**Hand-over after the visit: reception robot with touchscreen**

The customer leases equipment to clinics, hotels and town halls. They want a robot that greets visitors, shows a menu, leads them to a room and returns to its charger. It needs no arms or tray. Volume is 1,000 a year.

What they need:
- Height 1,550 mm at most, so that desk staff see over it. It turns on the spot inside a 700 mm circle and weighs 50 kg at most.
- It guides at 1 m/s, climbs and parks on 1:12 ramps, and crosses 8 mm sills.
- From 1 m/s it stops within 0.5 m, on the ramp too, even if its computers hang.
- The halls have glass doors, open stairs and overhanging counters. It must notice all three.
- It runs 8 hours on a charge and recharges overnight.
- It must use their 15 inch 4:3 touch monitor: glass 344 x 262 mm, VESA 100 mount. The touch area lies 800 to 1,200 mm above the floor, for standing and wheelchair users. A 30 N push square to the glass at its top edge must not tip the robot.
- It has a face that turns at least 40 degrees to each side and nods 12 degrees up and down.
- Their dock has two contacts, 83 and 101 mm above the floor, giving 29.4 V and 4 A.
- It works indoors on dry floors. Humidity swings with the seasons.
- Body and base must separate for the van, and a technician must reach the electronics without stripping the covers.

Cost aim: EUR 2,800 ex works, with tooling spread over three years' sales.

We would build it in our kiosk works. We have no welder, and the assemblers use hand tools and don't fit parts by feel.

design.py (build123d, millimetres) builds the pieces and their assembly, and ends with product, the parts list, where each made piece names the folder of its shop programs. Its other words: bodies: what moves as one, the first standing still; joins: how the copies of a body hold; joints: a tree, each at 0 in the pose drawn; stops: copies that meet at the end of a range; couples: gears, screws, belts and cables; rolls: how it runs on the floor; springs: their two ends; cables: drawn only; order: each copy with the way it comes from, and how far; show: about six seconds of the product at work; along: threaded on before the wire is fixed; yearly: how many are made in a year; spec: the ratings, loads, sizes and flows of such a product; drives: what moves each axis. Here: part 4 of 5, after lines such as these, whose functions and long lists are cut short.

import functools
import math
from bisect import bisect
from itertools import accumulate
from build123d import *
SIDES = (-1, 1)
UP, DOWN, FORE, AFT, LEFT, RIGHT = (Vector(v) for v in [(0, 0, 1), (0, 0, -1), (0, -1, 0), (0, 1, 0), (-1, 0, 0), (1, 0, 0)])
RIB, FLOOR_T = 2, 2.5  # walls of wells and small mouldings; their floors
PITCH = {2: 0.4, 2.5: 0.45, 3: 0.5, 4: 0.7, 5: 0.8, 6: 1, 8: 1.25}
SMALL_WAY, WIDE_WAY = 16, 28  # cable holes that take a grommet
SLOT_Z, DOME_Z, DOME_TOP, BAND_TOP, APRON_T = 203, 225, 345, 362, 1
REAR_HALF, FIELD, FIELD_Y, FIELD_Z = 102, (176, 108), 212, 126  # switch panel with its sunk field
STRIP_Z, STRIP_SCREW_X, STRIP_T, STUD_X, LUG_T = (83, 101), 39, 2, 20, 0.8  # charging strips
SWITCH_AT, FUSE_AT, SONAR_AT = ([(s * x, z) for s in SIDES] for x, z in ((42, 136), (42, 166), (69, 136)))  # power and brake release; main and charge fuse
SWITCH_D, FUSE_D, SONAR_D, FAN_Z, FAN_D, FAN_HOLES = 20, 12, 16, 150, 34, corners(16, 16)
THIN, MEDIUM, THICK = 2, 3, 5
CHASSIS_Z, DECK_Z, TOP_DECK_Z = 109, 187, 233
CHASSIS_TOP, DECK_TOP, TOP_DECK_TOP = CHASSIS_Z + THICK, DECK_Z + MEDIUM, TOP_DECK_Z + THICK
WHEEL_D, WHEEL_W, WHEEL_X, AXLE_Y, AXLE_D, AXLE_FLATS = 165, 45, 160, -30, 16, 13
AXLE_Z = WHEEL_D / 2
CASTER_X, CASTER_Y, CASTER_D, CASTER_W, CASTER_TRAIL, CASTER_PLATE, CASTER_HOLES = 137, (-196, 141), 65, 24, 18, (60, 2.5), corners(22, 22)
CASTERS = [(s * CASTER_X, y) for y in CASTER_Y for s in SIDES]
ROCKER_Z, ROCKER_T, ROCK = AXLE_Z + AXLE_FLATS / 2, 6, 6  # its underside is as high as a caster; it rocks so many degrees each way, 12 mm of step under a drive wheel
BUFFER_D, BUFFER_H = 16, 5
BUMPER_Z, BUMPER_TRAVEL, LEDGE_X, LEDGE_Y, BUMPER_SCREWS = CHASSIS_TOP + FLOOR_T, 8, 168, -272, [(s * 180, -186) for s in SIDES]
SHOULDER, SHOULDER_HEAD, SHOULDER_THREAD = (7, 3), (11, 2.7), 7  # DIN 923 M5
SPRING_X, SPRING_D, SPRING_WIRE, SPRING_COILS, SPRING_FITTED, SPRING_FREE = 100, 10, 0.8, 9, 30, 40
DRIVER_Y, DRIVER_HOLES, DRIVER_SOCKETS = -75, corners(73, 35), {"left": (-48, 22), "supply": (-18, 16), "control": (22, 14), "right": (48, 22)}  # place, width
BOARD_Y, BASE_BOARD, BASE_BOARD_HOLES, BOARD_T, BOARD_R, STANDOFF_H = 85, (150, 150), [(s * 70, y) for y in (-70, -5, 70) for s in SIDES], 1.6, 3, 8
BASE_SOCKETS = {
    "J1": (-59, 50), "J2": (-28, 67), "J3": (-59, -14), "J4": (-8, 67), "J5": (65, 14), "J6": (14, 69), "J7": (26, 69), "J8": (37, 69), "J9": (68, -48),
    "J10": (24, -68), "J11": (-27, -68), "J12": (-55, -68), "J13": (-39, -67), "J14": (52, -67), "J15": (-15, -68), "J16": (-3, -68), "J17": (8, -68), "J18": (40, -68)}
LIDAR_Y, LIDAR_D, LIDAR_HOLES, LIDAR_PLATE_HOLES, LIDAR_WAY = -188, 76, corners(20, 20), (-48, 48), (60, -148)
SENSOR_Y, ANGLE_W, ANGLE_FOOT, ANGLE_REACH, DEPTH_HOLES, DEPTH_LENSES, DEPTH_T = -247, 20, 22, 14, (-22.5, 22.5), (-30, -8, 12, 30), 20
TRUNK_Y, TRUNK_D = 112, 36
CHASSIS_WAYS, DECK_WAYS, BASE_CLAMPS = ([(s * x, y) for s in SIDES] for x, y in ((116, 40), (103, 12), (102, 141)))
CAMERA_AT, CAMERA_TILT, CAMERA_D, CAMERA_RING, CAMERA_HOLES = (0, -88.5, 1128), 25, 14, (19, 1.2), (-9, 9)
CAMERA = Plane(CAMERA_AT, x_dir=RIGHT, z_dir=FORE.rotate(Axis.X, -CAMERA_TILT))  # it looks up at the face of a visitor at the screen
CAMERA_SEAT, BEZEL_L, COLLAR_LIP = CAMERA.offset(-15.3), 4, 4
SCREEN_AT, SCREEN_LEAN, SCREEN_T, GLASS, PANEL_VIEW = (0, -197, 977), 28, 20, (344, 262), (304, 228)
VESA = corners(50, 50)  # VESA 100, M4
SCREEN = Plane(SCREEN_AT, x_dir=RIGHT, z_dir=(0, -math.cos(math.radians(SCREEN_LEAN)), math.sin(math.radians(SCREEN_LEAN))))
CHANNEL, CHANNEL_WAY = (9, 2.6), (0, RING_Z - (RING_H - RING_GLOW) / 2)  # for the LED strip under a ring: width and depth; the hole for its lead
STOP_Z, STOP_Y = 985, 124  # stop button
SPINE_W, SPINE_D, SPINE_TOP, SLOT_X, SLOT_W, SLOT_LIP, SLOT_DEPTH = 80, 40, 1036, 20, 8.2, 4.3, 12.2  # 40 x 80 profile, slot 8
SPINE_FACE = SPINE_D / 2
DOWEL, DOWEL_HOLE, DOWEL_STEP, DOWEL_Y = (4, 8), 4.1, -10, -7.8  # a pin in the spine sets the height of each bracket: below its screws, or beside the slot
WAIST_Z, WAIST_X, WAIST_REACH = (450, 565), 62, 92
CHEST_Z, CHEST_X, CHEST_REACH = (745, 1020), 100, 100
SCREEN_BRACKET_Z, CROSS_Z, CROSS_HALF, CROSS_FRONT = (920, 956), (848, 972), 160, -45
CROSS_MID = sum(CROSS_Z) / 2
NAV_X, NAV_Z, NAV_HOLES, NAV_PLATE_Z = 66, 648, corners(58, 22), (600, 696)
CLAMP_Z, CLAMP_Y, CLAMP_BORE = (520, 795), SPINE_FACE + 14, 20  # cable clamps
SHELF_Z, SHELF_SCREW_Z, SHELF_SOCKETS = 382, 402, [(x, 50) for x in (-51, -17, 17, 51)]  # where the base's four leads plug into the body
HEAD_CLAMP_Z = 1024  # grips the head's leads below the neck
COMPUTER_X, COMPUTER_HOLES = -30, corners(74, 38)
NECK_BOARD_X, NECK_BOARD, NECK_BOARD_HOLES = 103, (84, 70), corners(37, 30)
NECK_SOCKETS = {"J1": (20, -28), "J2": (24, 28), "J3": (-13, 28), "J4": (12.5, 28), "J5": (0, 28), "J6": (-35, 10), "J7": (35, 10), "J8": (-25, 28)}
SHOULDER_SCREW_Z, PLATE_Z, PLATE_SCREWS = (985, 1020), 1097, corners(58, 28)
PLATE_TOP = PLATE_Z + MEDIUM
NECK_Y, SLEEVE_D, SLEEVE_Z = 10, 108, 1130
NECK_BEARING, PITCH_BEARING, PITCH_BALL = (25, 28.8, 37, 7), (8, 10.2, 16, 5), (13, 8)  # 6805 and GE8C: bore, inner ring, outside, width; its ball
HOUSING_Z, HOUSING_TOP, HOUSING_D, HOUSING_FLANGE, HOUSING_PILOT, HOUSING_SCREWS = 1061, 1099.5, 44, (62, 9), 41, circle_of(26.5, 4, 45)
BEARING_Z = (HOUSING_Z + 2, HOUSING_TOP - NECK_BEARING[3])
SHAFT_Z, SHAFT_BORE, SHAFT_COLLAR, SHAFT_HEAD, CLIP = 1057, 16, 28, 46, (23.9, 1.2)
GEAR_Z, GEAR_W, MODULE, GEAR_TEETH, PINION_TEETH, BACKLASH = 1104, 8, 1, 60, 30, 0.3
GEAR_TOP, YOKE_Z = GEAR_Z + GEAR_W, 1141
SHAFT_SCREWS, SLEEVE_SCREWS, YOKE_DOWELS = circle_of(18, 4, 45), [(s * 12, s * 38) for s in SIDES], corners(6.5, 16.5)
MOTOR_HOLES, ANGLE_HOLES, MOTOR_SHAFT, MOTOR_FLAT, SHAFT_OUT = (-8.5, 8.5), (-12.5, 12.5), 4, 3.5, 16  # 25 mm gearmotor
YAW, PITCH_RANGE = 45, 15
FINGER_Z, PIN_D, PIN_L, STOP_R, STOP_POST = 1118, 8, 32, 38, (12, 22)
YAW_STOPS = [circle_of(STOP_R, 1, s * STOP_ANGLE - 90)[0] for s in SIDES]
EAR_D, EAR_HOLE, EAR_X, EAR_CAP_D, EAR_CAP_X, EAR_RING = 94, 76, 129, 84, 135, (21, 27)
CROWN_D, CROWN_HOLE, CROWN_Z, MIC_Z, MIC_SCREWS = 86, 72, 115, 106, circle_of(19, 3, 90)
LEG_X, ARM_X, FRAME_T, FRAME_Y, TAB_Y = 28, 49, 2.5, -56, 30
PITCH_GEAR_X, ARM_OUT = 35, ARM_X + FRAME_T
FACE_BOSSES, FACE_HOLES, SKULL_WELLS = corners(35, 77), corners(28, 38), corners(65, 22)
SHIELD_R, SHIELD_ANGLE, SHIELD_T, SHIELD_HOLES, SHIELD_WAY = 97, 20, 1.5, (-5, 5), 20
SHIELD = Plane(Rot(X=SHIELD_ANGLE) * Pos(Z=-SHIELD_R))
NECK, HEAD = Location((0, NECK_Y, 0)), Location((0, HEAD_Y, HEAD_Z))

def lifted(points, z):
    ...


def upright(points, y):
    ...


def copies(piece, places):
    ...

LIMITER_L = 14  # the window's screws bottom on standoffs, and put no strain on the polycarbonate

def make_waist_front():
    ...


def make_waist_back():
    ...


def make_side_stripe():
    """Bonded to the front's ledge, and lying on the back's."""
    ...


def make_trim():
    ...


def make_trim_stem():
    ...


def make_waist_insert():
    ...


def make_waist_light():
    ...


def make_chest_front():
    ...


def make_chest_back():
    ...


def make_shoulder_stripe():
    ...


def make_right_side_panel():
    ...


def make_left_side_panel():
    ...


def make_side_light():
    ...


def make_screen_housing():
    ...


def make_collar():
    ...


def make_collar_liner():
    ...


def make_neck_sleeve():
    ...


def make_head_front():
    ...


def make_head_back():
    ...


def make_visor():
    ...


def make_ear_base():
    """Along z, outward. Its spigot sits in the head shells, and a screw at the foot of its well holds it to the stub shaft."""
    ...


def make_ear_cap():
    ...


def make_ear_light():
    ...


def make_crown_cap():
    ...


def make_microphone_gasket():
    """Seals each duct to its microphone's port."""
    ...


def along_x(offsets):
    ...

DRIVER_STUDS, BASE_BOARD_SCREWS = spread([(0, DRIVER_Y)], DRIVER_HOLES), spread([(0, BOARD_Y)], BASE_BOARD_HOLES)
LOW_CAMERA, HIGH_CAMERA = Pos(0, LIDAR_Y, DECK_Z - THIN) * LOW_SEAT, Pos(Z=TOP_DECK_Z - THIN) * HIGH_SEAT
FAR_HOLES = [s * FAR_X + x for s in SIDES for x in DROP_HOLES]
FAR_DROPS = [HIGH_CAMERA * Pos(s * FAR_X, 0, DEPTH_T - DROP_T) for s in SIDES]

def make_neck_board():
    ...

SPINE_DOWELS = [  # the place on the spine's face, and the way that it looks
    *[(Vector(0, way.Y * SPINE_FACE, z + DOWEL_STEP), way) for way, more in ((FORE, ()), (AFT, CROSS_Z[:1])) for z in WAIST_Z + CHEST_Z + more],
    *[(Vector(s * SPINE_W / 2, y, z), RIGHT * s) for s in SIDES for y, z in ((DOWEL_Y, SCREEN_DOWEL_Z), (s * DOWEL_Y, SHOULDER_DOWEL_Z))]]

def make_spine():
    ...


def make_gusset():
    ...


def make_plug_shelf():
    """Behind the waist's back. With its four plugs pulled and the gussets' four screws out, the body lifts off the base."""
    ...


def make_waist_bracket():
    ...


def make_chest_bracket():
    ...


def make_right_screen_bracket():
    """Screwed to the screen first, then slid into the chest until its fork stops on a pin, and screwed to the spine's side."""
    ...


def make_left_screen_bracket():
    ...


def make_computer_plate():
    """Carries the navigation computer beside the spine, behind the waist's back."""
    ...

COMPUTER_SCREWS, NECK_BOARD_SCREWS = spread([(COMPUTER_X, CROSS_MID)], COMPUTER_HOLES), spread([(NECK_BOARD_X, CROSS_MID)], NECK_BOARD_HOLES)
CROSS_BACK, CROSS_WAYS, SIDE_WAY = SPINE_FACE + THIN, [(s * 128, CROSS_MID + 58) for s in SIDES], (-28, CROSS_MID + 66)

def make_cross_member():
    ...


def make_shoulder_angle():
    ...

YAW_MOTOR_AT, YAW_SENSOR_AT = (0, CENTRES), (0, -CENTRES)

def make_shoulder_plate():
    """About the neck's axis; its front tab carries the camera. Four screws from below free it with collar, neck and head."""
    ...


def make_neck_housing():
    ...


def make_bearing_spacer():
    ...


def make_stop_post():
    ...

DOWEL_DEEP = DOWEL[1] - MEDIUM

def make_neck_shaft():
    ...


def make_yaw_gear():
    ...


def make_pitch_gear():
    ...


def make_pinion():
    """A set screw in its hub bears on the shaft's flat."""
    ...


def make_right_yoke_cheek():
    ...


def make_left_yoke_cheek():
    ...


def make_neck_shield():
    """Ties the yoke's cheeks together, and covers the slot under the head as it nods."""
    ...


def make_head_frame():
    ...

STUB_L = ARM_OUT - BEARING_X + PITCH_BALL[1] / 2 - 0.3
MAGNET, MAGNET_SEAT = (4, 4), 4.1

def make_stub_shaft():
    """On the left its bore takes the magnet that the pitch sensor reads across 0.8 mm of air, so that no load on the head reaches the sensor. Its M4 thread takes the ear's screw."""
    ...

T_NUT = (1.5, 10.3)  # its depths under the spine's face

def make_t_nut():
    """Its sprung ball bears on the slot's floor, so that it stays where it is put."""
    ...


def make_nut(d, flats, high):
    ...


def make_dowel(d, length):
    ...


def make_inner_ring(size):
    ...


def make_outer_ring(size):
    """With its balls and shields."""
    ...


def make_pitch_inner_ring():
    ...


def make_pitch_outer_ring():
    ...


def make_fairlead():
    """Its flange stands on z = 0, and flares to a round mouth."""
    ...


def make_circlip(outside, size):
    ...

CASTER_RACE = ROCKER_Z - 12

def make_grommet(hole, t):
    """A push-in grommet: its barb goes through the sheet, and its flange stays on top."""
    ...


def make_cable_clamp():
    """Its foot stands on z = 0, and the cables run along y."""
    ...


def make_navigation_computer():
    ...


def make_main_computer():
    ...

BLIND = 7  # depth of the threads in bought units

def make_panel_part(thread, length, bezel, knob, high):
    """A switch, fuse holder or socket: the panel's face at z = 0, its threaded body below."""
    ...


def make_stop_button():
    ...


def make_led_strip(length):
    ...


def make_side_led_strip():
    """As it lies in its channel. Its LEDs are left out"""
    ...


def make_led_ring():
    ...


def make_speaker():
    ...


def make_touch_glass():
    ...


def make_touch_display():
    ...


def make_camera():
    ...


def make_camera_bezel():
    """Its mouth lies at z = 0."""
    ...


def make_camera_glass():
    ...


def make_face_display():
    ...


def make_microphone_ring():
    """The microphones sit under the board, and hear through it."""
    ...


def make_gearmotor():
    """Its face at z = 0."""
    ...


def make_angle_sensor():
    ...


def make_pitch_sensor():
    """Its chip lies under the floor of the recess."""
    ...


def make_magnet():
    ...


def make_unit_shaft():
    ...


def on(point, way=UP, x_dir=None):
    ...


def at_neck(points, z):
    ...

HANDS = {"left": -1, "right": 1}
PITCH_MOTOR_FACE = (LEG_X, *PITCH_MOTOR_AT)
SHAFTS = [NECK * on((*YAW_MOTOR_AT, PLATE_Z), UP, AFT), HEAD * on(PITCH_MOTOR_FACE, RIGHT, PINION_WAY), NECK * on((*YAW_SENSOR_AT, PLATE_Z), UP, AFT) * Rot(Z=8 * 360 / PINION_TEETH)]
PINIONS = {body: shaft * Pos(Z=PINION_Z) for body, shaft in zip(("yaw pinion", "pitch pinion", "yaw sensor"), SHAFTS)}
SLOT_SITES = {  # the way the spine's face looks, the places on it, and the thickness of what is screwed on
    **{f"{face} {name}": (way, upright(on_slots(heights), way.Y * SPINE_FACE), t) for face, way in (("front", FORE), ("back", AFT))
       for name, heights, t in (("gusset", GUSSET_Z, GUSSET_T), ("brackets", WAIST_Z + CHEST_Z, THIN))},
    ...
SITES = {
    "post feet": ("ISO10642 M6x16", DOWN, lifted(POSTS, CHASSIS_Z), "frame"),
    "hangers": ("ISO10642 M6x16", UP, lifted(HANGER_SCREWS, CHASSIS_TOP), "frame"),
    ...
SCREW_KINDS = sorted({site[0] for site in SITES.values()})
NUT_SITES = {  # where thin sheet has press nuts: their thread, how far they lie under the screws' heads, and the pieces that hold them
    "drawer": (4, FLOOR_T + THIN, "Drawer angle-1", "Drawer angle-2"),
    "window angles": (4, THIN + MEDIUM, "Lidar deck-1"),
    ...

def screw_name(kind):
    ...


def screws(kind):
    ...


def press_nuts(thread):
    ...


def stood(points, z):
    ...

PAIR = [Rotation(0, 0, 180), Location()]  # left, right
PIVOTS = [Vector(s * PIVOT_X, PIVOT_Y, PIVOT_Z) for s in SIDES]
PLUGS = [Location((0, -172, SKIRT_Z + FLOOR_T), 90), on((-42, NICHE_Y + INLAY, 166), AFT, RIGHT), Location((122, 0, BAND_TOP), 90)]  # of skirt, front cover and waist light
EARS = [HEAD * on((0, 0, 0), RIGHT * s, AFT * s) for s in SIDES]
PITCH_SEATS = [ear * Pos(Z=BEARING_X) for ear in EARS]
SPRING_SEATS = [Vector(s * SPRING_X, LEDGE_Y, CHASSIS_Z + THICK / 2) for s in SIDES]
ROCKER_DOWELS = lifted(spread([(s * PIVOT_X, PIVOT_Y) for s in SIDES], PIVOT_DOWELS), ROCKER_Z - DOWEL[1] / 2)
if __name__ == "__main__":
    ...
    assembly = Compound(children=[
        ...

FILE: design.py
        Location((0, 0, TOP_DECK_TOP)) * make_spine(),  # Spine-1
        *copies(make_t_nut(), [on(spot, way, UP.cross(way)) for way, spots, _ in SLOT_SITES.values() for spot in spots]),  # T-nut
        *copies(make_dowel(*DOWEL), [on(spot - way * DOWEL[1] / 2, way) for spot, way in SPINE_DOWELS] + [Location(spot) for spot in at_neck(YOKE_DOWELS, YOKE_Z - DOWEL_DEEP) + ROCKER_DOWELS]),  # Dowel
        *copies(make_gusset(), [Pos(Z=TOP_DECK_TOP) * turn for turn in PAIR]),  # Gusset
        *copies(make_waist_bracket(), [on((0, way.Y * SPINE_FACE, z), way, UP.cross(way)) for way in (FORE, AFT) for z in WAIST_Z]),  # Waist bracket
        *copies(make_chest_bracket(), [on((0, way.Y * SPINE_FACE, z), way, UP.cross(way)) for way in (FORE, AFT) for z in CHEST_Z]),  # Chest bracket
        Location() * make_left_screen_bracket(),  # Left screen bracket-1
        Location() * make_right_screen_bracket(),  # Right screen bracket-1
        *copies(make_cable_clamp(), [on((0, SPINE_FACE, z), AFT, LEFT) for z in CLAMP_Z] + [on((0, SPINE_FACE + THIN, HEAD_CLAMP_Z), AFT, LEFT)] + stood(BASE_CLAMPS, CHASSIS_TOP)),  # Cable clamp
        Location((0, 0, SHELF_Z)) * make_plug_shelf(),  # Plug shelf-1
        stood(SHELF_SOCKETS, SHELF_Z + THIN)[0] * make_panel_part(SWITCH_D, 16, 24, 17, 10),  # Body socket-1
        *copies(make_panel_part(SWITCH_D, 16, 24, 18, 10), stood(SHELF_SOCKETS[1:], SHELF_Z + THIN)),  # USB coupler
        Location() * make_computer_plate(),  # Computer plate-1
        on((NAV_X, SPINE_FACE + MEDIUM, NAV_Z), AFT, DOWN) * make_navigation_computer(),  # Navigation computer-1
        Location() * make_cross_member(),  # Cross member-1
        *copies(make_grommet(WIDE_WAY, THIN), [on(spot, AFT) for spot in upright(CROSS_WAYS, SPINE_FACE)]),  # Web grommet
        *copies(make_grommet(SMALL_WAY, THIN), [on((s * (CROSS_HALF - THIN), *SIDE_WAY), RIGHT * s) for s in SIDES]),  # Side grommet
        on((COMPUTER_X, CROSS_BACK, CROSS_MID), AFT, LEFT) * make_main_computer(),  # Main computer-1
        on((NECK_BOARD_X, SPINE_FACE + STANDOFF_H, CROSS_MID), AFT, LEFT) * make_neck_board(),  # Neck board-1
        *copies(make_speaker(), [on((s * CROSS_HALF, 0, CROSS_MID), RIGHT * s, UP) for s in SIDES]),  # Speaker
        Location((0, -98, BAND_TOP)) * make_led_strip(100),  # Long LED strip-1
        Location() * make_waist_front(),  # Waist front-1
        Location() * make_waist_back(),  # Waist back-1
        *copies(make_side_stripe(), PAIR),  # Side stripe
        Location() * make_trim(),  # Trim-1
        Location() * make_trim_stem(),  # Trim stem-1
        Location() * make_waist_insert(),  # Waist insert-1
        Location() * make_waist_light(),  # Waist light-1
        Location() * make_chest_front(),  # Chest front-1
        Location() * make_chest_back(),  # Chest back-1
        Location() * make_left_side_panel(),  # Left side panel-1
        Location() * make_right_side_panel(),  # Right side panel-1
        *copies(make_shoulder_stripe(), PAIR),  # Shoulder stripe
        *copies(make_side_led_strip(), PAIR),  # Side LED strip
        *copies(make_side_light(), PAIR),  # Side light
        on((0, STOP_Y, STOP_Z), AFT) * make_stop_button(),  # Stop button-1
        on((0, STOP_Y - FLOOR_T, STOP_Z), FORE) * make_nut(22, 27, 5),  # Stop nut-1
        SCREEN.location * make_screen_housing(),  # Screen housing-1
        SCREEN.location * make_touch_glass(),  # Touch glass-1
        SCREEN.location * make_touch_display(),  # Touch display-1
        *copies(make_shoulder_angle(), PAIR),  # Shoulder angle
        NECK * Pos(Z=PLATE_Z) * make_shoulder_plate(),  # Shoulder plate-1
        CAMERA_SEAT.location * make_camera(),  # Camera-1
        CAMERA.offset(CAMERA_RING[1]).location * make_camera_bezel(),  # Camera bezel-1
        CAMERA.offset(CAMERA_RING[1]).location * make_camera_glass(),  # Camera glass-1
        Location() * make_collar_liner(),  # Collar liner-1
        Location() * make_collar(),  # Collar-1
        NECK * Pos(Z=HOUSING_Z) * make_neck_housing(),  # Neck housing-1
        *copies(make_outer_ring(NECK_BEARING), [NECK * Pos(Z=z) for z in BEARING_Z]),  # Neck outer ring
        *copies(make_inner_ring(NECK_BEARING), [NECK * Pos(Z=z) for z in BEARING_Z]),  # Neck inner ring
        NECK * Pos(Z=BEARING_Z[0] + NECK_BEARING[3]) * make_bearing_spacer(),  # Bearing spacer-1
        *copies(make_fairlead(), [NECK * on((0, 0, SHAFT_Z), DOWN), NECK * Pos(Z=YOKE_Z)]),  # Fairlead
        *copies(make_stop_post(), [Location(spot) for spot in at_neck(YAW_STOPS, PLATE_TOP)]),  # Stop post
        NECK * Pos(Z=SHAFT_Z) * make_neck_shaft(),  # Neck shaft-1
        NECK * Pos(Z=BEARING_Z[0] - CLIP[1]) * make_circlip(29, CLIP),  # Circlip-1
        NECK * on((0, -SHAFT_BORE / 2 - 1, FINGER_Z), FORE) * make_dowel(PIN_D, PIN_L),  # Stop pin-1
        NECK * Pos(Z=GEAR_Z) * make_yaw_gear(),  # Yaw gear-1
        NECK * Pos(*YAW_MOTOR_AT, PLATE_Z) * make_gearmotor(),  # Yaw motor-1
        SHAFTS[0] * make_unit_shaft(),  # Yaw motor shaft-1
        HEAD * on(PITCH_MOTOR_FACE, RIGHT, UP) * make_gearmotor(),  # Pitch motor-1
        SHAFTS[1] * make_unit_shaft(),  # Pitch motor shaft-1
        NECK * Pos(*YAW_SENSOR_AT, PLATE_Z) * make_angle_sensor(),  # Angle sensor-1
        SHAFTS[2] * make_unit_shaft(),  # Angle sensor shaft-1
        HEAD * on((-LEG_X, 0, 0), LEFT, AFT) * make_pitch_sensor(),  # Pitch sensor-1
        EARS[0] * Pos(Z=ARM_OUT - STUB_L) * make_magnet(),  # Magnet-1
        *copies(make_pinion(), PINIONS.values()),  # Pinion
        NECK * make_neck_sleeve(),  # Neck sleeve-1
        HEAD * make_left_yoke_cheek(),  # Left yoke cheek-1
        HEAD * make_right_yoke_cheek(),  # Right yoke cheek-1
        HEAD * SHIELD.location * make_neck_shield(),  # Neck shield-1
        HEAD * SHIELD.location * make_grommet(SHIELD_WAY, SHIELD_T),  # Shield grommet-1
        *copies(make_pitch_outer_ring(), PITCH_SEATS),  # Pitch outer ring
        *copies(make_pitch_inner_ring(), PITCH_SEATS),  # Pitch inner ring
        *copies(make_stub_shaft(), [ear * Pos(Z=ARM_OUT - STUB_L) for ear in EARS]),  # Stub shaft
        EARS[1] * Pos(Z=PITCH_GEAR_X) * make_pitch_gear(),  # Pitch gear-1
        HEAD * make_head_frame(),  # Head frame-1
        HEAD * on((0, FRAME_Y, 0), FORE, RIGHT) * make_face_display(),  # Face display-1
        HEAD * make_head_front(),  # Head front-1
        HEAD * make_head_back(),  # Head back-1
        HEAD * make_visor(),  # Visor-1
        *copies(make_ear_base(), EARS),  # Ear base
        *copies(make_led_ring(), [ear * Pos(Z=EAR_X) for ear in EARS]),  # LED ring
        *copies(make_ear_cap(), EARS),  # Ear cap
        *copies(make_ear_light(), EARS),  # Ear light
        HEAD * make_crown_cap(),  # Crown cap-1
        HEAD * Pos(Z=MIC_Z) * make_microphone_ring(),  # Microphone ring-1
        HEAD * Pos(Z=MIC_Z) * make_microphone_gasket(),  # Microphone gasket-1
        *press_nuts(3),  # Press nut M3
        *press_nuts(4),  # Press nut M4
        *press_nuts(5),  # Press nut M5
        *press_nuts(8),  # Press nut M8
        *screws("DIN923 M5x3"),  # Screw DIN923 M5x3
        *screws("ISO10642 M6x16"),  # Screw ISO10642 M6x16
        *screws("ISO4026 M3x4"),  # Screw ISO4026 M3x4
        *screws("ISO4026 M6x8"),  # Screw ISO4026 M6x8
        *screws("ISO4762 M5x30"),  # Screw ISO4762 M5x30
        *screws("ISO4762 M5x35"),  # Screw ISO4762 M5x35
        *screws("ISO4762 M6x65"),  # Screw ISO4762 M6x65
        *screws("ISO4762 M8x16"),  # Screw ISO4762 M8x16
        *screws("ISO7380 M2.5x10"),  # Screw ISO7380 M2.5x10
        *screws("ISO7380 M3x16"),  # Screw ISO7380 M3x16
        *screws("ISO7380 M3x20"),  # Screw ISO7380 M3x20
        *screws("ISO7380 M3x30"),  # Screw ISO7380 M3x30
        *screws("ISO7380 M3x6"),  # Screw ISO7380 M3x6
        *screws("ISO7380 M3x8"),  # Screw ISO7380 M3x8
        *screws("ISO7380 M4x10"),  # Screw ISO7380 M4x10
        *screws("ISO7380 M4x12"),  # Screw ISO7380 M4x12
        *screws("ISO7380 M4x6"),  # Screw ISO7380 M4x6
        *screws("ISO7380 M4x8"),  # Screw ISO7380 M4x8
        *screws("ISO7380 M5x10"),  # Screw ISO7380 M5x10
        *screws("ISO7380 M5x8"),  # Screw ISO7380 M5x8
        *screws("ISO7380 M6x12"),  # Screw ISO7380 M6x12
        *screws("ISO7380F M4x10"),  # Screw ISO7380F M4x10
        *screws("ISO7380F M4x12"),  # Screw ISO7380F M4x12
        *screws("ISO7380F M4x30"),  # Screw ISO7380F M4x30
        *screws("ISO7380F M4x8"),  # Screw ISO7380F M4x8
        *screws("TAPPING 2.9x6.5"),  # Screw TAPPING 2.9x6.5
        *screws("TAPPING 2.9x9.5"),  # Screw TAPPING 2.9x9.5
        *screws("TAPPING 3.5x13"),  # Screw TAPPING 3.5x13
        *screws("TAPPING 3.5x9.5"),  # Screw TAPPING 3.5x9.5
    ])


def named(piece, *numbers):
    return [f"{piece}-{n}" for n in numbers]


def one(*pieces):
    return [f"{piece}-1" for piece in pieces]


def two(piece):
    return named(piece, 1, 2)


def four(piece):
    return named(piece, 1, 2, 3, 4)


def numbered(site, sizes):
    """The numbers of a site's copies, where sizes gives how many each site has."""
    before = sum(list(sizes.values())[:list(sizes).index(site)])
    return range(before + 1, before + 1 + sizes[site])


def screws_of(site):
    kind = SITES[site][0]
    return named(screw_name(kind), *numbered(site, {name: len(other[2]) for name, other in SITES.items() if other[0] == kind}))


def nuts_of(site):
    """Each press nut of a site, with the piece that holds it."""
    d, _, *hosts = NUT_SITES[site]
    nuts = named(f"Press nut M{d}", *numbered(site, {name: len(SITES[name][2]) for name, other in NUT_SITES.items() if other[0] == d}))
    return [(nut, hosts[k * len(hosts) // len(nuts)]) for k, nut in enumerate(nuts)]


def screws_on(body):
    """With their press nuts."""
    sites = [site for site in SITES if SITES[site][3] == body]
    return [name for site in sites for name in screws_of(site)] + [nut for site in sites if site in NUT_SITES for nut, _ in nuts_of(site)]


def put(names, way=None, travel=None):
    return {"put": [names] if isinstance(names, str) else names, **({"from": list(way), "travel": travel} if way else {})}


def screw_in(*sites):
    return [put(screws_of(site), SITES[site][1], float(SITES[site][0].split("x")[1]) + 5) for site in sites]


def with_nuts(sheet):
    """A sheet, and its nuts pressed in."""
    return [put(sheet), *[put(nuts, -SITES[site][1], 8) for site in NUT_SITES if (nuts := [nut for nut, host in nuts_of(site) if host == sheet])]]


def group(name, steps, way, travel):
    return [{"group": name, "steps": steps}, put("@" + name, way, travel)]


def made(material, finish, *names):
    return {name: {"folder": name.lower().replace(" ", "_"), "material": material, "finish": finish} for name in names}


def bought(what, finish, grams, threads=(), **more):
    return {"bought": what, "finish": finish, "grams": grams, **({"threads": list(threads)} if threads else {}), **more}


def female(d, spots, way, depth, pitch=None):
    return [{"male": False, "d": d, "pitch": pitch or PITCH[d], "from": list(spot), "to": list(Vector(spot) + way * depth)} for spot in spots]


def male(d, pitch, length):
    return [{"male": True, "d": d, "pitch": pitch, "from": [0, 0, 0], "to": [0, 0, -length]}]


def cable(d, *stops, finish="black rubber"):
    """Stops are points on the frame, or (body, point); the cable runs smoothly through them."""
    bodies = [stop[0] if isinstance(stop[0], str) else "frame" for stop in stops]
    points = [Vector(stop[1] if isinstance(stop[0], str) else stop) for stop in stops]
    legs = [(b - a).normalized() for a, b in zip(points, points[1:])]
    ways = [(a + b).normalized() for a, b in zip(legs[:1] + legs, legs + legs[-1:])]
    return {"d": d, "finish": finish, "through": [[body, list(point), [round(v, 3) for v in way]] for body, point, way in zip(bodies, points, ways)]}


def sided(s, *points):
    return [(s * x, y, z) for x, y, z in points]


def from_base(socket, side=0):
    """Straight up from a socket of the base board; side picks one of its poles."""
    x, y = BASE_SOCKETS[socket]
    return [(x + 3.6 * side, BOARD_Y + y, CHASSIS_TOP + STANDOFF_H + BOARD_T + rise) for rise in (0.5, 22)]


def to_base(socket, side=0):
    return from_base(socket, side)[::-1]


def to_driver(socket):
    """Into a socket on the wheel driver's back edge."""
    return DRIVER_SOCKETS[socket][0], DRIVER_Y + 54, CHASSIS_TOP + THIN + 12


def to_drawer(s, x, z):
    """Back through a clamp on the chassis, so far from its middle, then up and forward over the drawer's side: the same length reaches the drawer when it is out."""
    (a, y), middle = BASE_CLAMPS[1], CHASSIS_TOP + CLAMP_Y - SPINE_FACE
    return sided(s, *[(a + x, y + step, middle + z) for step in (-46, -6, 6)], (a + x - 2, y + 30 - z, middle + 22), (a + x - 8, y + 12 - z, middle + 45 - z), (a + x - 19, y - 32, middle + 45 - z))


def plug_end(plug, end, y=0):
    """Out of one end of an in-line plug."""
    return [tuple((PLUGS[plug] * Pos(end * x, y, 5.5)).position) for x in (13, 23)]


def at_shelf(socket, way):
    """Out of a socket on the plug shelf, up (1) or down (-1)."""
    return [(*SHELF_SOCKETS[socket], SHELF_Z + way * rise) for rise in ((12, 26) if way > 0 else (14, 34))]


def from_neck(socket):
    x, z = NECK_SOCKETS[socket]
    return [(NECK_BOARD_X - x, SPINE_FACE + STANDOFF_H + BOARD_T + rise, CROSS_MID + z) for rise in (0.5, 16)]

def up_trunk(x, y):
    """Through both grommets, so far from their middle."""
    return [(x, TRUNK_Y + y, z) for z in (DECK_TOP + 5, TOP_DECK_TOP)]


def up_spine(x, y, clamps=2):
    """Through so many of the spine's clamps."""
    return [(x, CLAMP_Y + y, z + step) for z in CLAMP_Z[:clamps] for step in (-6, 6)]


def to_shelf(s, x, y, socket):
    """From the chassis up through the lidar deck at the side, and through the top deck's grommet so far from its middle."""
    (a, b), foot = DECK_WAYS[1], SHELF_SOCKETS[socket]
    return [*sided(s, (a - 2, -110, 132), (a - 2, -40, 138), (a, b - 10, 170), (a - 1, b + 1, DECK_TOP + 4), (84, 44, 208), (40, 100, 208)), (x + 3 * s, TRUNK_Y + y, 224), (x, TRUNK_Y + y, 242),
            ((x + foot[0]) / 2, 84, 304), *at_shelf(socket, -1)[::-1]]


def to_navigation(rise):
    """Into one of the navigation computer's five sockets, so far above its middle."""
    return [(14, 56, NAV_Z + rise - 40), (32, 72, NAV_Z + rise - 8), (NAV_X - 25, 66, NAV_Z + rise), (NAV_X - 25, 53, NAV_Z + rise)]


def to_side_light(s):
    """Through the cross member's flange and down to the foot of a ring, with slack to lift the panel off."""
    return sided(s, (145, -24, 976), (160, *SIDE_WAY), (172, -30, 960), (170, -32, 860), (176, -16, 815), (192, *CHANNEL_WAY), (205, *CHANNEL_WAY))


def up_neck(x, y):
    """Through the clamp below the neck, both fairleads and the shield's grommet, so far from their middle."""
    clamp = [(x, CLAMP_Y + THIN - y + lean, HEAD_CLAMP_Z + step) for lean, step in ((1.5, -7), (-0.5, 5))]
    grommet = [("neck", tuple(HEAD.position + SHIELD.from_local_coords((x, y, rise)))) for rise in (-5, 6)]
    return [*clamp, (x, 25, SPINE_TOP + 6 - y / 4), (x, NECK_Y + 3.5 + 0.8 * y, SHAFT_Z - 7 + y / 4), (x, NECK_Y + 0.9 * y, SHAFT_Z + 6), ("neck", (x, NECK_Y + y, YOKE_Z)), *grommet]


WHITE, BLACK, GREY, SILVER, CYAN = "white plastic", "black plastic", "#66666c plastic", "silver paint", "#19e6f5 plastic"
ZINC, ALU, STEEL = "zinc steel", "aluminium", "mild steel S235"
HUB_MOTOR = "brushless hub motor 6.5 inch 24 V 150 W, with tyre, Hall sensors, 1024 line encoder and spring-applied holding brake 3 N m 24 V 5 W"
CASTER, TOUCH, ANGLE_SENSOR = f"swivel plate caster {CASTER_D} mm", "touch monitor 15 inch 4:3 open frame 12 V 10 W", "absolute magnetic angle sensor 5 V, 4 mm shaft"
YAW_MOTOR, PITCH_MOTOR = "DC gear motor 25 mm 12 V 3 W 100:1, 0.3 N m", "DC gear motor 25 mm 12 V 3 W 150:1, 0.4 N m"
PITCH_JOINT = "spherical plain bearing GE8C 8 x 16 x 8, PTFE lined"
NECK_AXIS, PITCH_AXIS = [0, NECK_Y, YOKE_Z], list(HEAD.position)
FLANGED = {kind: int(kind.split("x")[1]) for kind in SCREW_KINDS if kind.startswith("ISO7380F")}
SPINE_PINS, YOKE_PINS, ROCKER_PINS = (named("Dowel", *numbered(k, dict(enumerate(map(len, (SPINE_DOWELS, YOKE_DOWELS, ROCKER_DOWELS)))))) for k in range(3))
BOX_STANDOFFS, NECK_STANDOFFS, BROW_STANDOFFS = (named("Standoff", *numbered(k, dict(enumerate(map(len, (BASE_BOARD_SCREWS, NECK_BOARD_SCREWS, FAR_HOLES)))))) for k in range(3))
RATIO = GEAR_TEETH / PINION_TEETH
WHEELS = list(enumerate(HANDS.items(), 1))  # number, (hand, side)

product = {
    "name": "IBEN reception robot",
    "yearly": 1000,
    "pieces": {
        **made("ABS", WHITE, "Bumper", "Left base cover", "Right base cover", "Front cover", "Dome", "Waist front", "Waist back", "Chest front", "Chest back", "Left side panel", "Right side panel",
            "Screen housing", "Head front", "Head back",
               "Ear base", "Crown cap"),
        **made("ABS", BLACK, "Switch panel", "Lidar apron", "Side stripe", "Shoulder stripe", "Trim", "Trim stem", "Collar liner", "Ear cap"),
        **made("ABS", "#38383a plastic", "Skirt"),
        **made("ABS", GREY, "Slot floor", "Slot ceiling"),
        **made("ABS", SILVER, "Silver band", "Waist insert", "Collar", "Neck sleeve"),
        **made("PC", "#121214 plastic", "Sensor window", "Brow", "Visor"),
        **made("PC", CYAN, "Left base light", "Right base light", "Waist light", "Side light", "Ear light"),
        **made(STEEL, ZINC, "Chassis plate", "Top deck", "Gusset", "Computer plate", "Shoulder angle", "Shoulder plate"),
        **made("structural steel S355", ZINC, "Rocker", "Left yoke cheek", "Right yoke cheek"),
        **made("steel DC01", ZINC, "Battery tray", "Window angle", "Drawer angle", "Camera bracket", "Lidar plate", "Waist bracket", "Chest bracket", "Left screen bracket", "Right screen bracket"),
        **made("steel DC01", "blackened steel", "Neck shield"),
        **made("aluminium 5052-H32", ALU, "Lidar deck", "Control box", "Plug shelf", "Cross member", "Head frame"),
        **made("aluminium 6061-T6", ALU, "Chassis post", "Caster post", "Dome post", "Hanger", "Pivot block", "Axle clamp", "Neck housing", "Neck shaft", "Bearing spacer", "Stop post"),
        **made("aluminium 6061-T6", "black paint", "Slot post"),
        **made("aluminium 6063-T6", ALU, "Spine"),
        **made("stainless steel 303", "stainless steel", "Pivot shaft", "Stub shaft", "Pinion"),
        **made("spring steel", "blackened steel", "Spring"),
        **made("brass C260", "nickel", "Charging strip"),
        **made("foam", "black foam", "Battery pad", "Brow baffle", "Microphone gasket"),
        **made("acetal (POM)", "#2a2a2a plastic", "Yaw gear", "Pitch gear"),
        **made("FR4", "green", "Base board", "Neck board"),
        "Hub stator": bought(HUB_MOTOR, "steel", 1500),
        "Hub rotor": bought(HUB_MOTOR, ALU, 1150),
        "Hub bearing": bought(HUB_MOTOR, "steel", 40),
        "Tyre": bought(HUB_MOTOR, "black rubber", 400, material="rubber"),
        "Caster plate": bought(CASTER, ZINC, 120),
        "Caster fork": bought(CASTER, ZINC, 85),
        "Caster wheel": bought(CASTER, "grey plastic", 75),
        "Bush": bought("flanged polymer plain bearing 16 x 18 x 12", "#3a3a3a plastic", 1.2, material="PA6"),
        "Pivot clip": bought("retaining clip DIN 471 16 x 1", "blackened steel", 0.7, material="spring steel"),
        "Buffer": bought(f"self-adhesive rubber buffer {BUFFER_D} x {BUFFER_H}", "black rubber", 1.2, material="rubber"),
        "Bump switch": bought("microswitch V3 with gold contacts 30 V 0.1 A, 0.5 N, 1.6 mm of overtravel", BLACK, 6),
        "Loom plug": bought("in-line plug and socket, 8 ways 3 A, on a self-adhesive mount", BLACK, 3),
        "Fairlead": bought("flared nylon cable bush for a 16 mm bore", "#e8e4d8 plastic", 1, material="PA6"),
        **{f"{name} grommet": bought(f"rubber grommet for a {hole} mm hole in {t} mm", "black rubber", round(hole / 9), material="rubber") for name, hole, t in (
            ("Lower", TRUNK_D, MEDIUM), ("Upper", TRUNK_D, THICK), ("Chassis", WIDE_WAY, THICK), ("Deck", WIDE_WAY, MEDIUM), ("Box", WIDE_WAY, THIN), ("Web", WIDE_WAY, THIN), ("Side", SMALL_WAY, THIN),
            ("Shield", SHIELD_WAY, SHIELD_T))},
        "Cable clamp": bought("self-adhesive releasable cable clamp 20 mm", BLACK, 3),
        "Battery": bought("lithium battery pack 7S6P 25.2 V 30 Ah with 21700 cells, protection board and thermistor", "#2f6fd0 plastic", 4400),
        "Wheel driver": bought("two-channel hub servo driver 24 V 2 x 15 A with a wired stop input", "dark grey paint", 430),
        "Navigation computer": bought("navigation computer with inertial unit 12 V 10 W", "dark grey paint", 320),
        "Main computer": bought("Android computer with amplifier, Wi-Fi and fan 12 V 15 W", "dark grey paint", 480),
        "Fan": bought("fan 40 x 40 x 10 12 V 1 W", BLACK, 15),
        "Lidar": bought("360 degree lidar 25 m 5 V 2 W", BLACK, 190, female(3, lifted(LIDAR_HOLES, 0), UP, BLIND)),
        "Depth camera": bought("infrared depth camera USB 5 V 2 W", BLACK, 70, female(3, lifted(along_x(DEPTH_HOLES), 0), UP, BLIND)),
        "Drop sensor": bought("infrared time-of-flight drop sensor 2 m 5 V", BLACK, 6),
        "Sonar": bought("ultrasonic range sensor 16 mm 5 V", BLACK, 10),
        "Power switch": bought("round rocker switch M20 24 V 30 A", BLACK, 14, male(20, 1, 12)),
        "Release switch": bought("key switch M20 for the brake release, one NO and one NC contact 24 V 3 A", BLACK, 20, male(20, 1, 12)),
        "Body socket": bought("panel socket M20, 12 poles 5 A", "nickel", 22, male(20, 1, 12)),
        "USB coupler": bought("panel coupler M20 for USB 3", BLACK, 12, male(20, 1, 12)),
        "Switch nut": bought("panel nut M20x1", BLACK, 1, female(20, [(0, 0, 0)], UP, 4, 1)),
        "Fuse holder": bought("panel fuse holder M12 with slow fuse 25 A", BLACK, 10, male(12, 1, 12)),
        "Charge fuse holder": bought("panel fuse holder M12 with slow fuse 5 A", BLACK, 10, male(12, 1, 12)),
        "Fuse nut": bought("panel nut M12x1", BLACK, 1, female(12, [(0, 0, 0)], UP, 4, 1)),
        "Stop button": bought("latching emergency stop switch 22 mm, two NC contacts 24 V 3 A", "#c81e1e plastic", 45, male(22, 1, 14)),
        "Stop nut": bought("panel nut M22x1", BLACK, 2, female(22, [(0, 0, 0)], UP, 5, 1)),
        "Short LED strip": bought("self-adhesive LED strip 20 mm 12 V 0.3 W", WHITE, 1),
        "Long LED strip": bought("self-adhesive LED strip 100 mm 12 V 1 W", WHITE, 3),
        "Side LED strip": bought("self-adhesive sideways-bending LED strip 570 mm 12 V 2 W", WHITE, 9),
        "LED ring": bought("self-adhesive ring of 12 LEDs 12 V 0.6 W", WHITE, 3),
        "Speaker": bought("boxed speaker 4 ohm 5 W", BLACK, 70),
        "Touch glass": bought(TOUCH, "#121214 plastic", 160),
        "Touch display": bought(TOUCH, "#47409a plastic", 1700, female(4, lifted(VESA, FLOOR_T - SCREEN_T), UP, 10)),
        "Camera": bought("camera module 13 MP 90 degrees USB 5 V", BLACK, 8),
        "Camera bezel": bought("lens window in a bezel for a 14 mm hole", BLACK, 1),
        "Camera glass": bought("lens window in a bezel for a 14 mm hole", "clear", 0.3, material="glass"),
        "Face display": bought("display 7 inch 12 V 3 W", "#121214 plastic", 210, female(3, lifted(FACE_HOLES, 0), UP, 5.5)),
        "Microphone ring": bought("six-microphone array USB 5 V", "green plastic", 14),
        "Yaw motor": bought(YAW_MOTOR, "steel", 98, female(3, lifted(along_x(MOTOR_HOLES), 0), DOWN, 5)),
        "Yaw motor shaft": bought(YAW_MOTOR, "steel", 3),
        "Pitch motor": bought(PITCH_MOTOR, "steel", 100, female(3, lifted(along_x(MOTOR_HOLES), 0), DOWN, 5)),
        "Pitch motor shaft": bought(PITCH_MOTOR, "steel", 3),
        "Angle sensor": bought(ANGLE_SENSOR, BLACK, 18, female(3, lifted(along_x(ANGLE_HOLES), 0), DOWN, 5)),
        "Angle sensor shaft": bought(ANGLE_SENSOR, "steel", 3),
        "Pitch sensor": bought("contactless magnetic angle sensor 5 V for a 4 mm diametric magnet", BLACK, 6, female(3, lifted(along_x(ANGLE_HOLES), 0), DOWN, 5)),
        "Magnet": {"bought": f"MAGNET {MAGNET[0]}x{MAGNET[1]}"},  # magnetised across its diameter
        "Neck outer ring": {"bought": "BEARING 6805"},
        "Neck inner ring": {"bought": "BEARING 6805"},
        "Pitch outer ring": bought(PITCH_JOINT, "steel", 4),
        "Pitch inner ring": bought(PITCH_JOINT, "steel", 4),
        "Circlip": bought("retaining clip DIN 471 25 x 1.2", "blackened steel", 2, material="spring steel"),
        "Stop pin": {"bought": f"ISO2338 {PIN_D}x{PIN_L}"},
        "T-nut": bought("spring-ball T-nut M6 for slot 8", ZINC, 13, female(6, [(0, 0, -T_NUT[0])], DOWN, T_NUT[1] - T_NUT[0])),
        "Standoff": {"bought": f"STANDOFF M3x{STANDOFF_H}"},
        "Long standoff": {"bought": f"STANDOFF M3x{LIMITER_L}"},
        "Dowel": {"bought": f"ISO2338 {DOWEL[0]}x{DOWEL[1]}"},
        "Stud": {"bought": "STUD M3x10"},
        "Lug": bought("angled ring terminal M3, tinned copper", "tin", 1, material="copper"),
        "Wave washer": {"bought": "DIN137 M3"},
        "Nut M3": {"bought": "ISO4032 M3"},
        **{f"Press nut M{d}": {"bought": f"CLINCH M{d}"} for d in (3, 4, 5)},
        "Press nut M8": bought("self-clinching nut M8", ZINC, 4, female(8, [(0, 0, 5.5)], DOWN, 7.7)),
        "Screw DIN923 M5x3": bought("slotted shoulder screw DIN 923 M5 x 3", ZINC, 3.6, male(5, PITCH[5], SHOULDER_THREAD)),
        **{screw_name(kind): {"bought": kind, "finish": ZINC} for kind in SCREW_KINDS if kind not in FLANGED and not kind.startswith("DIN")},
        **{screw_name(kind): bought(f"flanged button head screw ISO 7380-2 M4x{length} with nylon patch", ZINC, round(0.8 + 0.08 * length, 1), male(4, PITCH[4], length)) for kind, length in FLANGED.items()},
    },
    "bodies": {
        "frame": [],
        "bumper": ["Bumper-1"],
        **{f"{hand} rocker": [*[f"{piece}-{n}" for piece in ("Rocker", "Pivot block", "Axle clamp", "Hub stator", "Caster plate")], *named("Bush", 2 * n - 1, 2 * n), *ROCKER_PINS[2 * n - 2:2 * n],
                              *screws_on(f"{hand} rocker")] for n, (hand, _) in WHEELS},
        **{f"{hand} wheel": [f"Hub rotor-{n}", f"Tyre-{n}", *named("Hub bearing", 2 * n - 1, 2 * n)] for n, (hand, _) in WHEELS},
        **{f"caster {part} {n}": [f"Caster {part}-{n}"] for n in (1, 2, 3, 4) for part in ("fork", "wheel")},
        "neck": [*one("Neck shaft", "Circlip", "Yaw gear", "Neck sleeve", "Left yoke cheek", "Right yoke cheek", "Neck shield", "Pitch motor"), "Stop pin-1", "Pitch sensor-1", *two("Neck inner ring"),
                 *one("Bearing spacer", "Shield grommet"), *two("Fairlead"), *YOKE_PINS, *two("Pitch outer ring"), *screws_on("neck")],
        "yaw pinion": ["Pinion-1", "Yaw motor shaft-1", *screws_on("yaw pinion")],
        "pitch pinion": ["Pinion-2", "Pitch motor shaft-1", *screws_on("pitch pinion")],
        "yaw sensor": ["Pinion-3", "Angle sensor shaft-1", *screws_on("yaw sensor")],
        "head": [*one("Head frame", "Pitch gear", "Face display", "Head front", "Head back", "Visor", "Crown cap", "Microphone ring", "Microphone gasket", "Magnet"),
                 *[name for piece in ("Stub shaft", "Pitch inner ring", "Ear base", "LED ring", "Ear cap", "Ear light") for name in two(piece)], *screws_on("head")],
    },
    "joins": [
        *[[name, f"Pivot block-{n}", "press"] for n in (1, 2) for name in named("Bush", 2 * n - 1, 2 * n) + ROCKER_PINS[2 * n - 2:2 * n]],
        *[[name, "Pivot shaft-1", "snap"] for name in two("Pivot clip")],
        *[[name, "Neck housing-1", "glue"] for name in two("Neck outer ring")],  # they slide into their seats, and are set with retaining compound
        *[[name, sheet, "press"] for names, sheet in zip((BOX_STANDOFFS, NECK_STANDOFFS, BROW_STANDOFFS), one("Control box", "Cross member", "Camera bracket")) for name in names],
        *[[f"Long standoff-{n}", f"Window angle-{n}", "press"] for n in (1, 2)],
        *[[f"Stud-{n}", f"Charging strip-{n}" if n < 3 else "Control box-1", "press"] for n in range(1, 7)],
        *[[name, "Spine-1", "press"] for name in SPINE_PINS],
        *[[name, "Neck shaft-1", "press"] for name in [*two("Neck inner ring"), "Stop pin-1", *YOKE_PINS]],
        ["Pitch outer ring-1", "Left yoke cheek-1", "press"], ["Pitch outer ring-2", "Right yoke cheek-1", "press"],
        *[[nut, sheet, "press"] for site in NUT_SITES for nut, sheet in nuts_of(site)],
        ["Circlip-1", "Neck shaft-1", "snap"], ["Lower grommet-1", "Lidar deck-1", "snap"], ["Upper grommet-1", "Top deck-1", "snap"], ["Shield grommet-1", "Neck shield-1", "snap"],
        ["Box grommet-1", "Control box-1", "snap"],
        *[[name, f"{sheet}-1", "snap"] for kind, sheet in (("Chassis", "Chassis plate"), ("Deck", "Lidar deck"), ("Web", "Cross member"), ("Side", "Cross member")) for name in two(f"{kind} grommet")],
        *[[*one(*pair), "glue"] for pair in (
            ("Battery pad", "Chassis plate"), ("Sensor window", "Front cover"), ("Left base light", "Front cover"), ("Right base light", "Front cover"), ("Lidar apron", "Slot floor"),
            ("Brow baffle", "Brow"), ("Magnet", "Stub shaft"),
            ("Brow", "Dome"), ("Trim", "Waist front"), ("Trim stem", "Waist front"), ("Waist insert", "Waist front"), ("Waist light", "Waist front"), ("Camera bezel", "Collar"),
                ("Collar", "Collar liner"), ("Visor", "Head front"),
            ("Crown cap", "Head back"))],
        *[[f"{piece}-{n}", host, "glue"] for n, (hand, _) in WHEELS for piece, host in (
            ("Sonar", "Switch panel-1"), ("Short LED strip", "Front cover-1"), ("Side stripe", "Waist front-1"), ("Shoulder stripe", "Chest front-1"), ("Fairlead", "Neck shaft-1"),
            ("Side LED strip", f"{hand.title()} side panel-1"), ("Side light", f"{hand.title()} side panel-1"), ("LED ring", f"Ear base-{n}"), ("Ear cap", f"Ear base-{n}"), ("Ear light", f"Ear cap-{n}"))],
        *[[name, "Sensor window-1", "glue"] for name in named("Sonar", 3, 4)],
        *[[name, "Chassis plate-1", "glue"] for name in four("Buffer") + named("Cable clamp", 4, 5)],
        *[[name, "Spine-1", "glue"] for name in two("Cable clamp")],
        *[[f"Loom plug-{n}", host, "glue"] for n, host in enumerate(one("Skirt", "Sensor window", "Silver band"), 1)],
        ["Cable clamp-3", "Chest bracket-4", "glue"], ["Long LED strip-1", "Silver band-1", "glue"],
    ],
    "joints": [
        *[{"name": f"{hand} rocker", "type": "hinge", "on": "frame", "moves": f"{hand} rocker", "at": list(pivot), "axis": [1, 0, 0], "range": [-ROCK, ROCK]} for hand, pivot in zip(HANDS, PIVOTS)],
        *[{"name": f"{hand} wheel", "type": "hinge", "on": f"{hand} rocker", "moves": f"{hand} wheel", "at": [s * WHEEL_X, AXLE_Y, AXLE_Z], "axis": [1, 0, 0]} for hand, s in HANDS.items()],
        {"name": "bumper", "type": "slide", "on": "frame", "moves": "bumper", "at": [0, LEDGE_Y, CHASSIS_TOP], "axis": [0, 1, 0], "range": [0, BUMPER_TRAVEL]},
        *[{"name": f"caster swivel {n}", "type": "hinge", "on": body, "moves": f"caster fork {n}", "at": [x, y, CASTER_RACE], "axis": [0, 0, 1]}
          for n, ((x, y), body) in enumerate(zip(CASTERS, ("left rocker", "right rocker", "frame", "frame")), 1)],
        *[{"name": f"caster roll {n}", "type": "hinge", "on": f"caster fork {n}", "moves": f"caster wheel {n}", "at": [x, y + CASTER_TRAIL, CASTER_D / 2], "axis": [1, 0, 0]} for n,
            (x, y) in enumerate(CASTERS, 1)],
        {"name": "head yaw", "type": "hinge", "on": "frame", "moves": "neck", "at": NECK_AXIS, "axis": [0, 0, 1], "range": [-YAW, YAW]},
        {"name": "head pitch", "type": "hinge", "on": "neck", "moves": "head", "at": PITCH_AXIS, "axis": [1, 0, 0], "range": [-PITCH_RANGE, PITCH_RANGE]},
        {"name": "yaw pinion", "type": "hinge", "on": "frame", "moves": "yaw pinion", "at": list(SHAFTS[0].position), "axis": [0, 0, 1]},
        {"name": "pitch pinion", "type": "hinge", "on": "neck", "moves": "pitch pinion", "at": list(SHAFTS[1].position), "axis": [1, 0, 0]},
        {"name": "yaw sensor", "type": "hinge", "on": "frame", "moves": "yaw sensor", "at": list(SHAFTS[2].position), "axis": [0, 0, 1]},
    ],
    # The head's ranges are the controller's; its hard stops lie beyond them, at 50 degrees of yaw and 18 to 19 of nod
    "stops": [
        *[{"joint": f"{hand} rocker", "at": at, "between": [f"Rocker-{n}", f"Buffer-{k}"]} for n, (hand, _) in WHEELS for at, k in ((-ROCK, n), (ROCK, n + 2))],
        {"joint": "bumper", "at": 0, "between": ["Bumper-1", screws_of("bumper")[0]]}, {"joint": "bumper", "at": BUMPER_TRAVEL, "between": one("Bumper", "Chassis plate")},
    ],
    # Both motors and the yaw sensor are set to their mesh in the play of their screws
    "couples": [
        {"follows": "yaw pinion", "drive": "head yaw", "ratio": -RATIO, "between": ["Pinion-1", "Yaw gear-1"]},
        {"follows": "pitch pinion", "drive": "head pitch", "ratio": -RATIO, "between": ["Pinion-2", "Pitch gear-1"]},
        {"follows": "yaw sensor", "drive": "head yaw", "ratio": -RATIO, "between": ["Pinion-3", "Yaw gear-1"]},
    ],
    "springs": [{"copy": f"Spring-{n}", "from": ["bumper", list(seat)], "to": ["frame", list(seat + AFT * SPRING_FITTED)]} for n, seat in enumerate(SPRING_SEATS, 1)],
    # The wheels are driven directly. The head's figures are the gearmotors' through the 2:1 spur stages, less a tenth
    "drives": [
        *[{"joint": f"{hand} wheel", "by": [f"Hub stator-{n}", f"Hub rotor-{n}"], "rated": 5, "peak": 15, "speed": 840, "brake": True} for n, (hand, _) in WHEELS],
        {"joint": "head yaw", "by": one("Yaw motor", "Yaw motor shaft"), "rated": 0.5, "peak": 1, "speed": 60},
        {"joint": "head pitch", "by": one("Pitch motor", "Pitch motor shaft"), "rated": 0.7, "peak": 1.4, "speed": 40},
    ],
    "rolls": {"along": [0, -1, 0], "wheels": [*[[f"{hand} wheel", f"Tyre-{n}"] for n, (hand, _) in WHEELS], *[[f"caster roll {n}", f"Caster wheel-{n}"] for n in (1, 2, 3, 4)]]},
    # Rails
    #   25.2 V, 25 A: battery, fuse holder, power switch, base board J1
    #   29.4 V, 4 A: charging strips, J2, diodes, and back by J2 and the 5 A charge fuse to the battery's side of the power switch: it charges when off, the dock can't run it, and the strips are dead off the dock
    #   25.2 V, 23 A at peak torque: relay K1 (30 A, precharged, read back), J3, wheel driver (bus and stop wire J10), both hub motors (phases, Hall sensors and encoder in one cable each)
    #   25.2 V, 4.9 A at most, behind blade fuse F1 (7.5 A): converters U1 to U3, and F2
    #   25.2 V, 1.4 A at most, behind PTC fuse F2 (1.85 A): through K2 both brakes (J13, J14), and the stop circuit: release switch (J4), stop button, U6 and the three relay coils
    #   12 V, 5 A from U1 (3.3 A at peak): J5, body socket, main computer, touch monitor, face display, speakers
    #   12 V, 5 A from U2 (2 A at peak): J5, body socket, navigation computer and neck board; J8 fan, J12 and J17 base and waist lights
    #   12 V, 3 A from U6 (1.3 A at peak), fed through the stop button: J5, body socket, the neck board's two motors
    #   5 V, 1 A from U3: microcontroller, drop sensors at the corners (J9) and far ahead (J15, J16), sonars (J6, J7, J12), and through 470 ohm both bump switches in series (J11, J18)
    #   USB 5 V: lidar and both depth cameras on the navigation computer; camera and microphones on the main computer, which also drives the speakers
    # Stop, without firmware: the button cuts the head's motors and the stop wire, on which the driver brakes at 1.2 m/s2, with 4 N m a wheel at most. A capacitor holds K1 and K2 for a second more
    # A bump, or a cut bump lead, opens the stop wire too; the controller can bridge that only to back away. The stop wire is low whenever the controller lets K1 go
    # A watchdog chip on the base board opens the stop wire too, and no bridge gets round it: the controller pulses it only while the navigation computer's messages arrive. From hang to open wire takes 0.05 s at most
    # The driver caps reversing at 0.2 m/s, as only sonars watch for obstacles behind
    # Without K2 the brakes close: 73 N at the tyres holds on 9 degrees, and stops the robot at 1.6 m/s2. The key switch opens them from the pack, on or off, for pushing, and breaks the stop circuit
    # K3 precharges the driver for half a second through a PTC fuse and 33 ohm, and the controller gives up if the voltage doesn't come
    # Neck board: one H-bridge each for the yaw and pitch motors (limited to 0.64 A, their peak torque), inputs for both angle sensors, a switch for the side and ear lights
    # Skirt, front cover and silver band each have an in-line plug on a slack lead; the side covers have no leads, and the body plugs in at its shelf
    # All three have one pinout, and leave empty what they don't need, so that a lead in the wrong one harms nothing: 1 is 5 V, 2 ground, 3 to 6 sensors, 7 is 12 V, 8 the lights' return
    "cables": [
        cable(4, (5, 153, 82), (9, 166, 82), (36, 180, 80), (62, 182, 56), (40, 182, 30), (4, 180, 46), (-4, 178, 92), (-4, 178, 124), (-12, 166, 156), (-28, 158, 169), (-39, 165, 169), (-39, 177, 169),
              finish="red rubber"),  # battery to fuse, with the drawer's slack
        cable(4, (-5, 153, 82), (-9, 165, 82), (-36, 175, 80), (-62, 176, 56), (-40, 175, 30), (-2, 173, 46), (1, 172, 92), (1, 172, 124), (-8, 158, 152), (-36, 146, 166), (-60, 138, 162),
              *to_base("J1", -1)),  # return
        cable(4, (-45, 177, 164), (-47, 165, 161), (-47, 158, 149), (-46, 168, 139), (-46, 187, 138), finish="red rubber"),  # fuse to switch
        cable(4, (-38, 187, 138), (-38, 172, 140), (-42, 156, 158), (-51, 142, 160), *to_base("J1", 1), finish="red rubber"),  # switch to base board
        cable(4, (-40, 177, 163), (-36, 166, 163), (-14, 162, 174), (20, 162, 174), (37, 166, 168), (39, 177, 167), finish="red rubber"),  # to the charge fuse, as thick as the battery's lead
        cable(3, (45, 177, 165), (44, 162, 164), (20, 150, 166), (-18, 150, 164), *to_base("J2", -1), finish="red rubber"),  # charge fuse to base board
        *[cable(3, (-STUD_X, FIELD_Y - 13, z + 6.4), (-17, 190, z + 3 - 4 * k), (-2 + 7 * k, 185 - 4 * k, 102), (-1 + 7 * k, 185 - 6 * k, 122), (-4 + 4 * k, 172 - 3 * k, 148), (-18 + 4 * k, 158 - 3 * k, 158),
                *to_base("J2", k)) for k, z in enumerate(STRIP_Z)],  # charging strips
        cable(4, (42, 187, 136), (41, 174, 138), (30, 162, 154), (4, 154, 160), *to_base("J4")),  # release switch
        *[cable(2.5, *sided(s, (SONAR_AT[1][0], FIELD_Y - 14, SONAR_AT[1][1]), (68, 184, 138), (58, 166, 148 + 2 * s)), (BASE_SOCKETS[socket][0] + 14 * s, 156, 155), *to_base(socket))
          for s, socket in zip(SIDES, ("J6", "J7"))],  # back sonars
        cable(2.5, (20, 202, 150), (26, 198, 151), (28, 180, 153), (35, 160, 155), *to_base("J8")),  # fan
        cable(6, *from_base("J3"), (-52, 52, 163), (-32, 24, 160), (-20, 4, 138), (-18, -10, 129), to_driver("supply"), finish="red rubber"),  # wheel driver's supply
        cable(3, *from_base("J10"), (23.5, 8, 153), (22.5, -1, 144), (22, -9, 130), to_driver("control")),  # wheel driver's bus and stop wire
        *[cable(6, *[(f"{hand} rocker", (s * x, AXLE_Y + y, AXLE_Z - 1)) for x, y in ((104, 0), (94, 2))], *sided(s, (82, -6, 78), (94, 24, 82), (112, 37, 104), (111, 45, 122), (102, 70, 130)),
                *to_drawer(s, -3, -3), *sided(s, (76, 50, 164), (62, 8, 146), (50, -9, 130)), to_driver(hand)) for hand, s in HANDS.items()],  # hub motors
        *[cable(2.5, *[(f"{hand} rocker", (s * x, AXLE_Y + y, AXLE_Z + 3.2)) for x, y in ((104, 0), (94, 2))], *sided(s, (83, -6, 84), (95, 22, 89), (113, 32, 106), (112, 41, 126), (103, 70, 136)),
                *to_drawer(s, -2, 4), *sided(s, (66, 50, 164), (50, 26, 159)), *to_base(socket)) for (hand, s), socket in zip(HANDS.items(), ("J13", "J14"))],  # brakes
        *[cable(2.5, *sided(s, (136, -182, 119), (128, -181, 119), (114, -168, 120), (107, -130, 120), (105, -60, 120), (97, 10, 120), (98, 62, 120)), *to_drawer(s, 3, -5),
                *sided(s, (64, 60, 176), (42, 26, 164)), *to_base(socket)) for s, socket in zip(SIDES, ("J11", "J18"))],  # bump switches
        *[cable(2.5, *sided(s, (153, -256, 36), (150, -258, 41), (136, -265, 42), (110, -265, 30), (60, -250, 22), (10, -215, 23)), *plug_end(0, -1, -2 * s)[::-1]) for s in SIDES],  # front drop sensors
        *[cable(2.5, *sided(s, (153, 201, 36), (150, 203, 41), (136, 210, 42), (104, 211, 32), (82, 196, 22), (75, 150, 20.5), (75, -80, 20.5), (50, -170, 21), (24, -204, 23)),
                *plug_end(0, -1, -5.5 * s)[::-1]) for s in SIDES],  # back drop sensors
        cable(4, *plug_end(0, 1), (-14, -132, 26), (-44, -146, 30), (-40, -186, 44), (0, -196, 66), (36, -180, 92), (46, -176, 116), (70, -168, 126), (95, -142, 126), (97, -60, 126), (96, 10, 126), (97, 62, 125),
              *to_drawer(1, 3.5, 2), (74, 62, 166), (69, 43, 159), *to_base("J9")),  # skirt's loom, with 150 mm of slack
        cable(2.5, (-80, -236, 166), (-79, -228, 166), (-70, -227, 166), (-69, -241, 167), *plug_end(1, -1, 2)[::-1]),  # left front sonar
        cable(2.5, (80, -236, 166), (78, -228, 166), (64, -232, 174), (40, -247, 179), (-50, -247, 179), (-67, -246, 177), *plug_end(1, -1, -5)[::-1]),  # right front sonar
        *[cable(2.5, *sided(s, (157, -235, 194.5), (152, -241, 195), (149, -248, 192), (147, -250, 180), (132, -246, 170), (104, -244, 155)), *more, *plug_end(1, -1, 5.5)[::-1])
          for s, more in zip(SIDES, ([(-80, -246, 153.5)], [(60, -247, 152), (-50, -247, 152), (-68, -246, 153)]))],  # base lights
        cable(4, *plug_end(1, 1), (-8, -241, 164), (-16, -235, 156), (-56, -228, 152), (-84, -214, 164), (-92, -186, 170), (-72, -176, 150), (-74, -200, 132), (-94, -198, 122), (-99, -160, 124), (-97, -60, 126),
              (-96, 10, 126), (-97, 62, 125), *to_drawer(-1, 3.5, 2), (-70, 50, 170), (-58, 24, 160), *to_base("J12")),  # front cover's loom, with 130 mm of slack
        *[cable(2.5, *[tuple((seat * Pos(0, rise, 3)).position) for rise in (6, 12)], *sided(s, (64, -222, 259), (72, -204, 262), (94, -150, 246), (90, -96, 242), (92, 40, 242), (88, 88, 244), (46, 102, 246)),
                (x + 4 * s, TRUNK_Y + y, 243), *up_trunk(x, y)[::-1], (x, TRUNK_Y + y - 6, 177), (14 + 22 * s, 84, 172), (4 + 34 * s, 52, 174), (BASE_SOCKETS[socket][0] + 8 * s, 24, 164), *to_base(socket))
          for s, seat, socket, x, y in zip(SIDES, FAR_DROPS, ("J15", "J16"), (-5, 5), (-11, -11))],  # far drop sensors
        cable(2.5, *from_base("J17"), (16, 24, 166), (46, 54, 178), (34, 96, 178), (12, 116, 178), *up_trunk(9, 8), (30, 96, 290), (72, 56, 330), (88, 44, 366), (106, 36, 372),
              *plug_end(2, 1)[::-1]),  # to the waist light's plug
        cable(2.5, *plug_end(2, -1), (108, -44, 369), (84, -74, 370), (62, -94, 367), (49, -98, 363)),  # waist light
        cable(9, *from_base("J5"), (61, 74, 167), (42, 38, 168), (4, 32, 168), (-16, 66, 166), (-5, 103, 170), *up_trunk(0, 1), (-24, 88, 296), *at_shelf(0, -1)[::-1]),  # trunk, with the drawer's slack
        cable(4, (0, LIDAR_Y, DECK_Z), (0, -187, 178), (10, -178, 160), (44, -186, 146), (84, -200, 150), (98, -168, 140), *to_shelf(1, 10, 0, 3)),  # lidar
        cable(4, tuple(LOW_CAMERA.position), (0, -235, 115), (-6, -218, 112), (-30, -196, 124), (-56, -164, 140), (-88, -146, 138), *to_shelf(-1, -10, 0, 1)),  # lower depth camera
        cable(4, tuple(HIGH_CAMERA.position), (0, -206, 248), (-16, -170, 256), (-70, -110, 258), (-96, -60, 262), (-97, 30, 270), (-70, 66, 292), (0, 66, 320), *at_shelf(2, -1)[::-1]),  # upper depth camera
        *[cable(4, *at_shelf(socket, 1), (x + SHELF_SOCKETS[socket][0] / 3, 46 + y, 464), *up_spine(x, y, 1), *to_navigation(rise))
          for socket, x, y, rise in ((3, 5.5, -3, -40), (1, -5, -4, -20), (2, 6, 2, 0), (0, 0, -6.5, 20))],  # on to the navigation computer: lidar, both depth cameras, supply and bus
        cable(4, *to_navigation(40)[:1:-1], (30, 70, 709), (4, 40, 764), *up_spine(-6, -2)[-2:], (-30, 50, 835), (-53, 68, 860), (-55, 64, 870), (-55, 52, 872), finish="blue rubber"),  # network
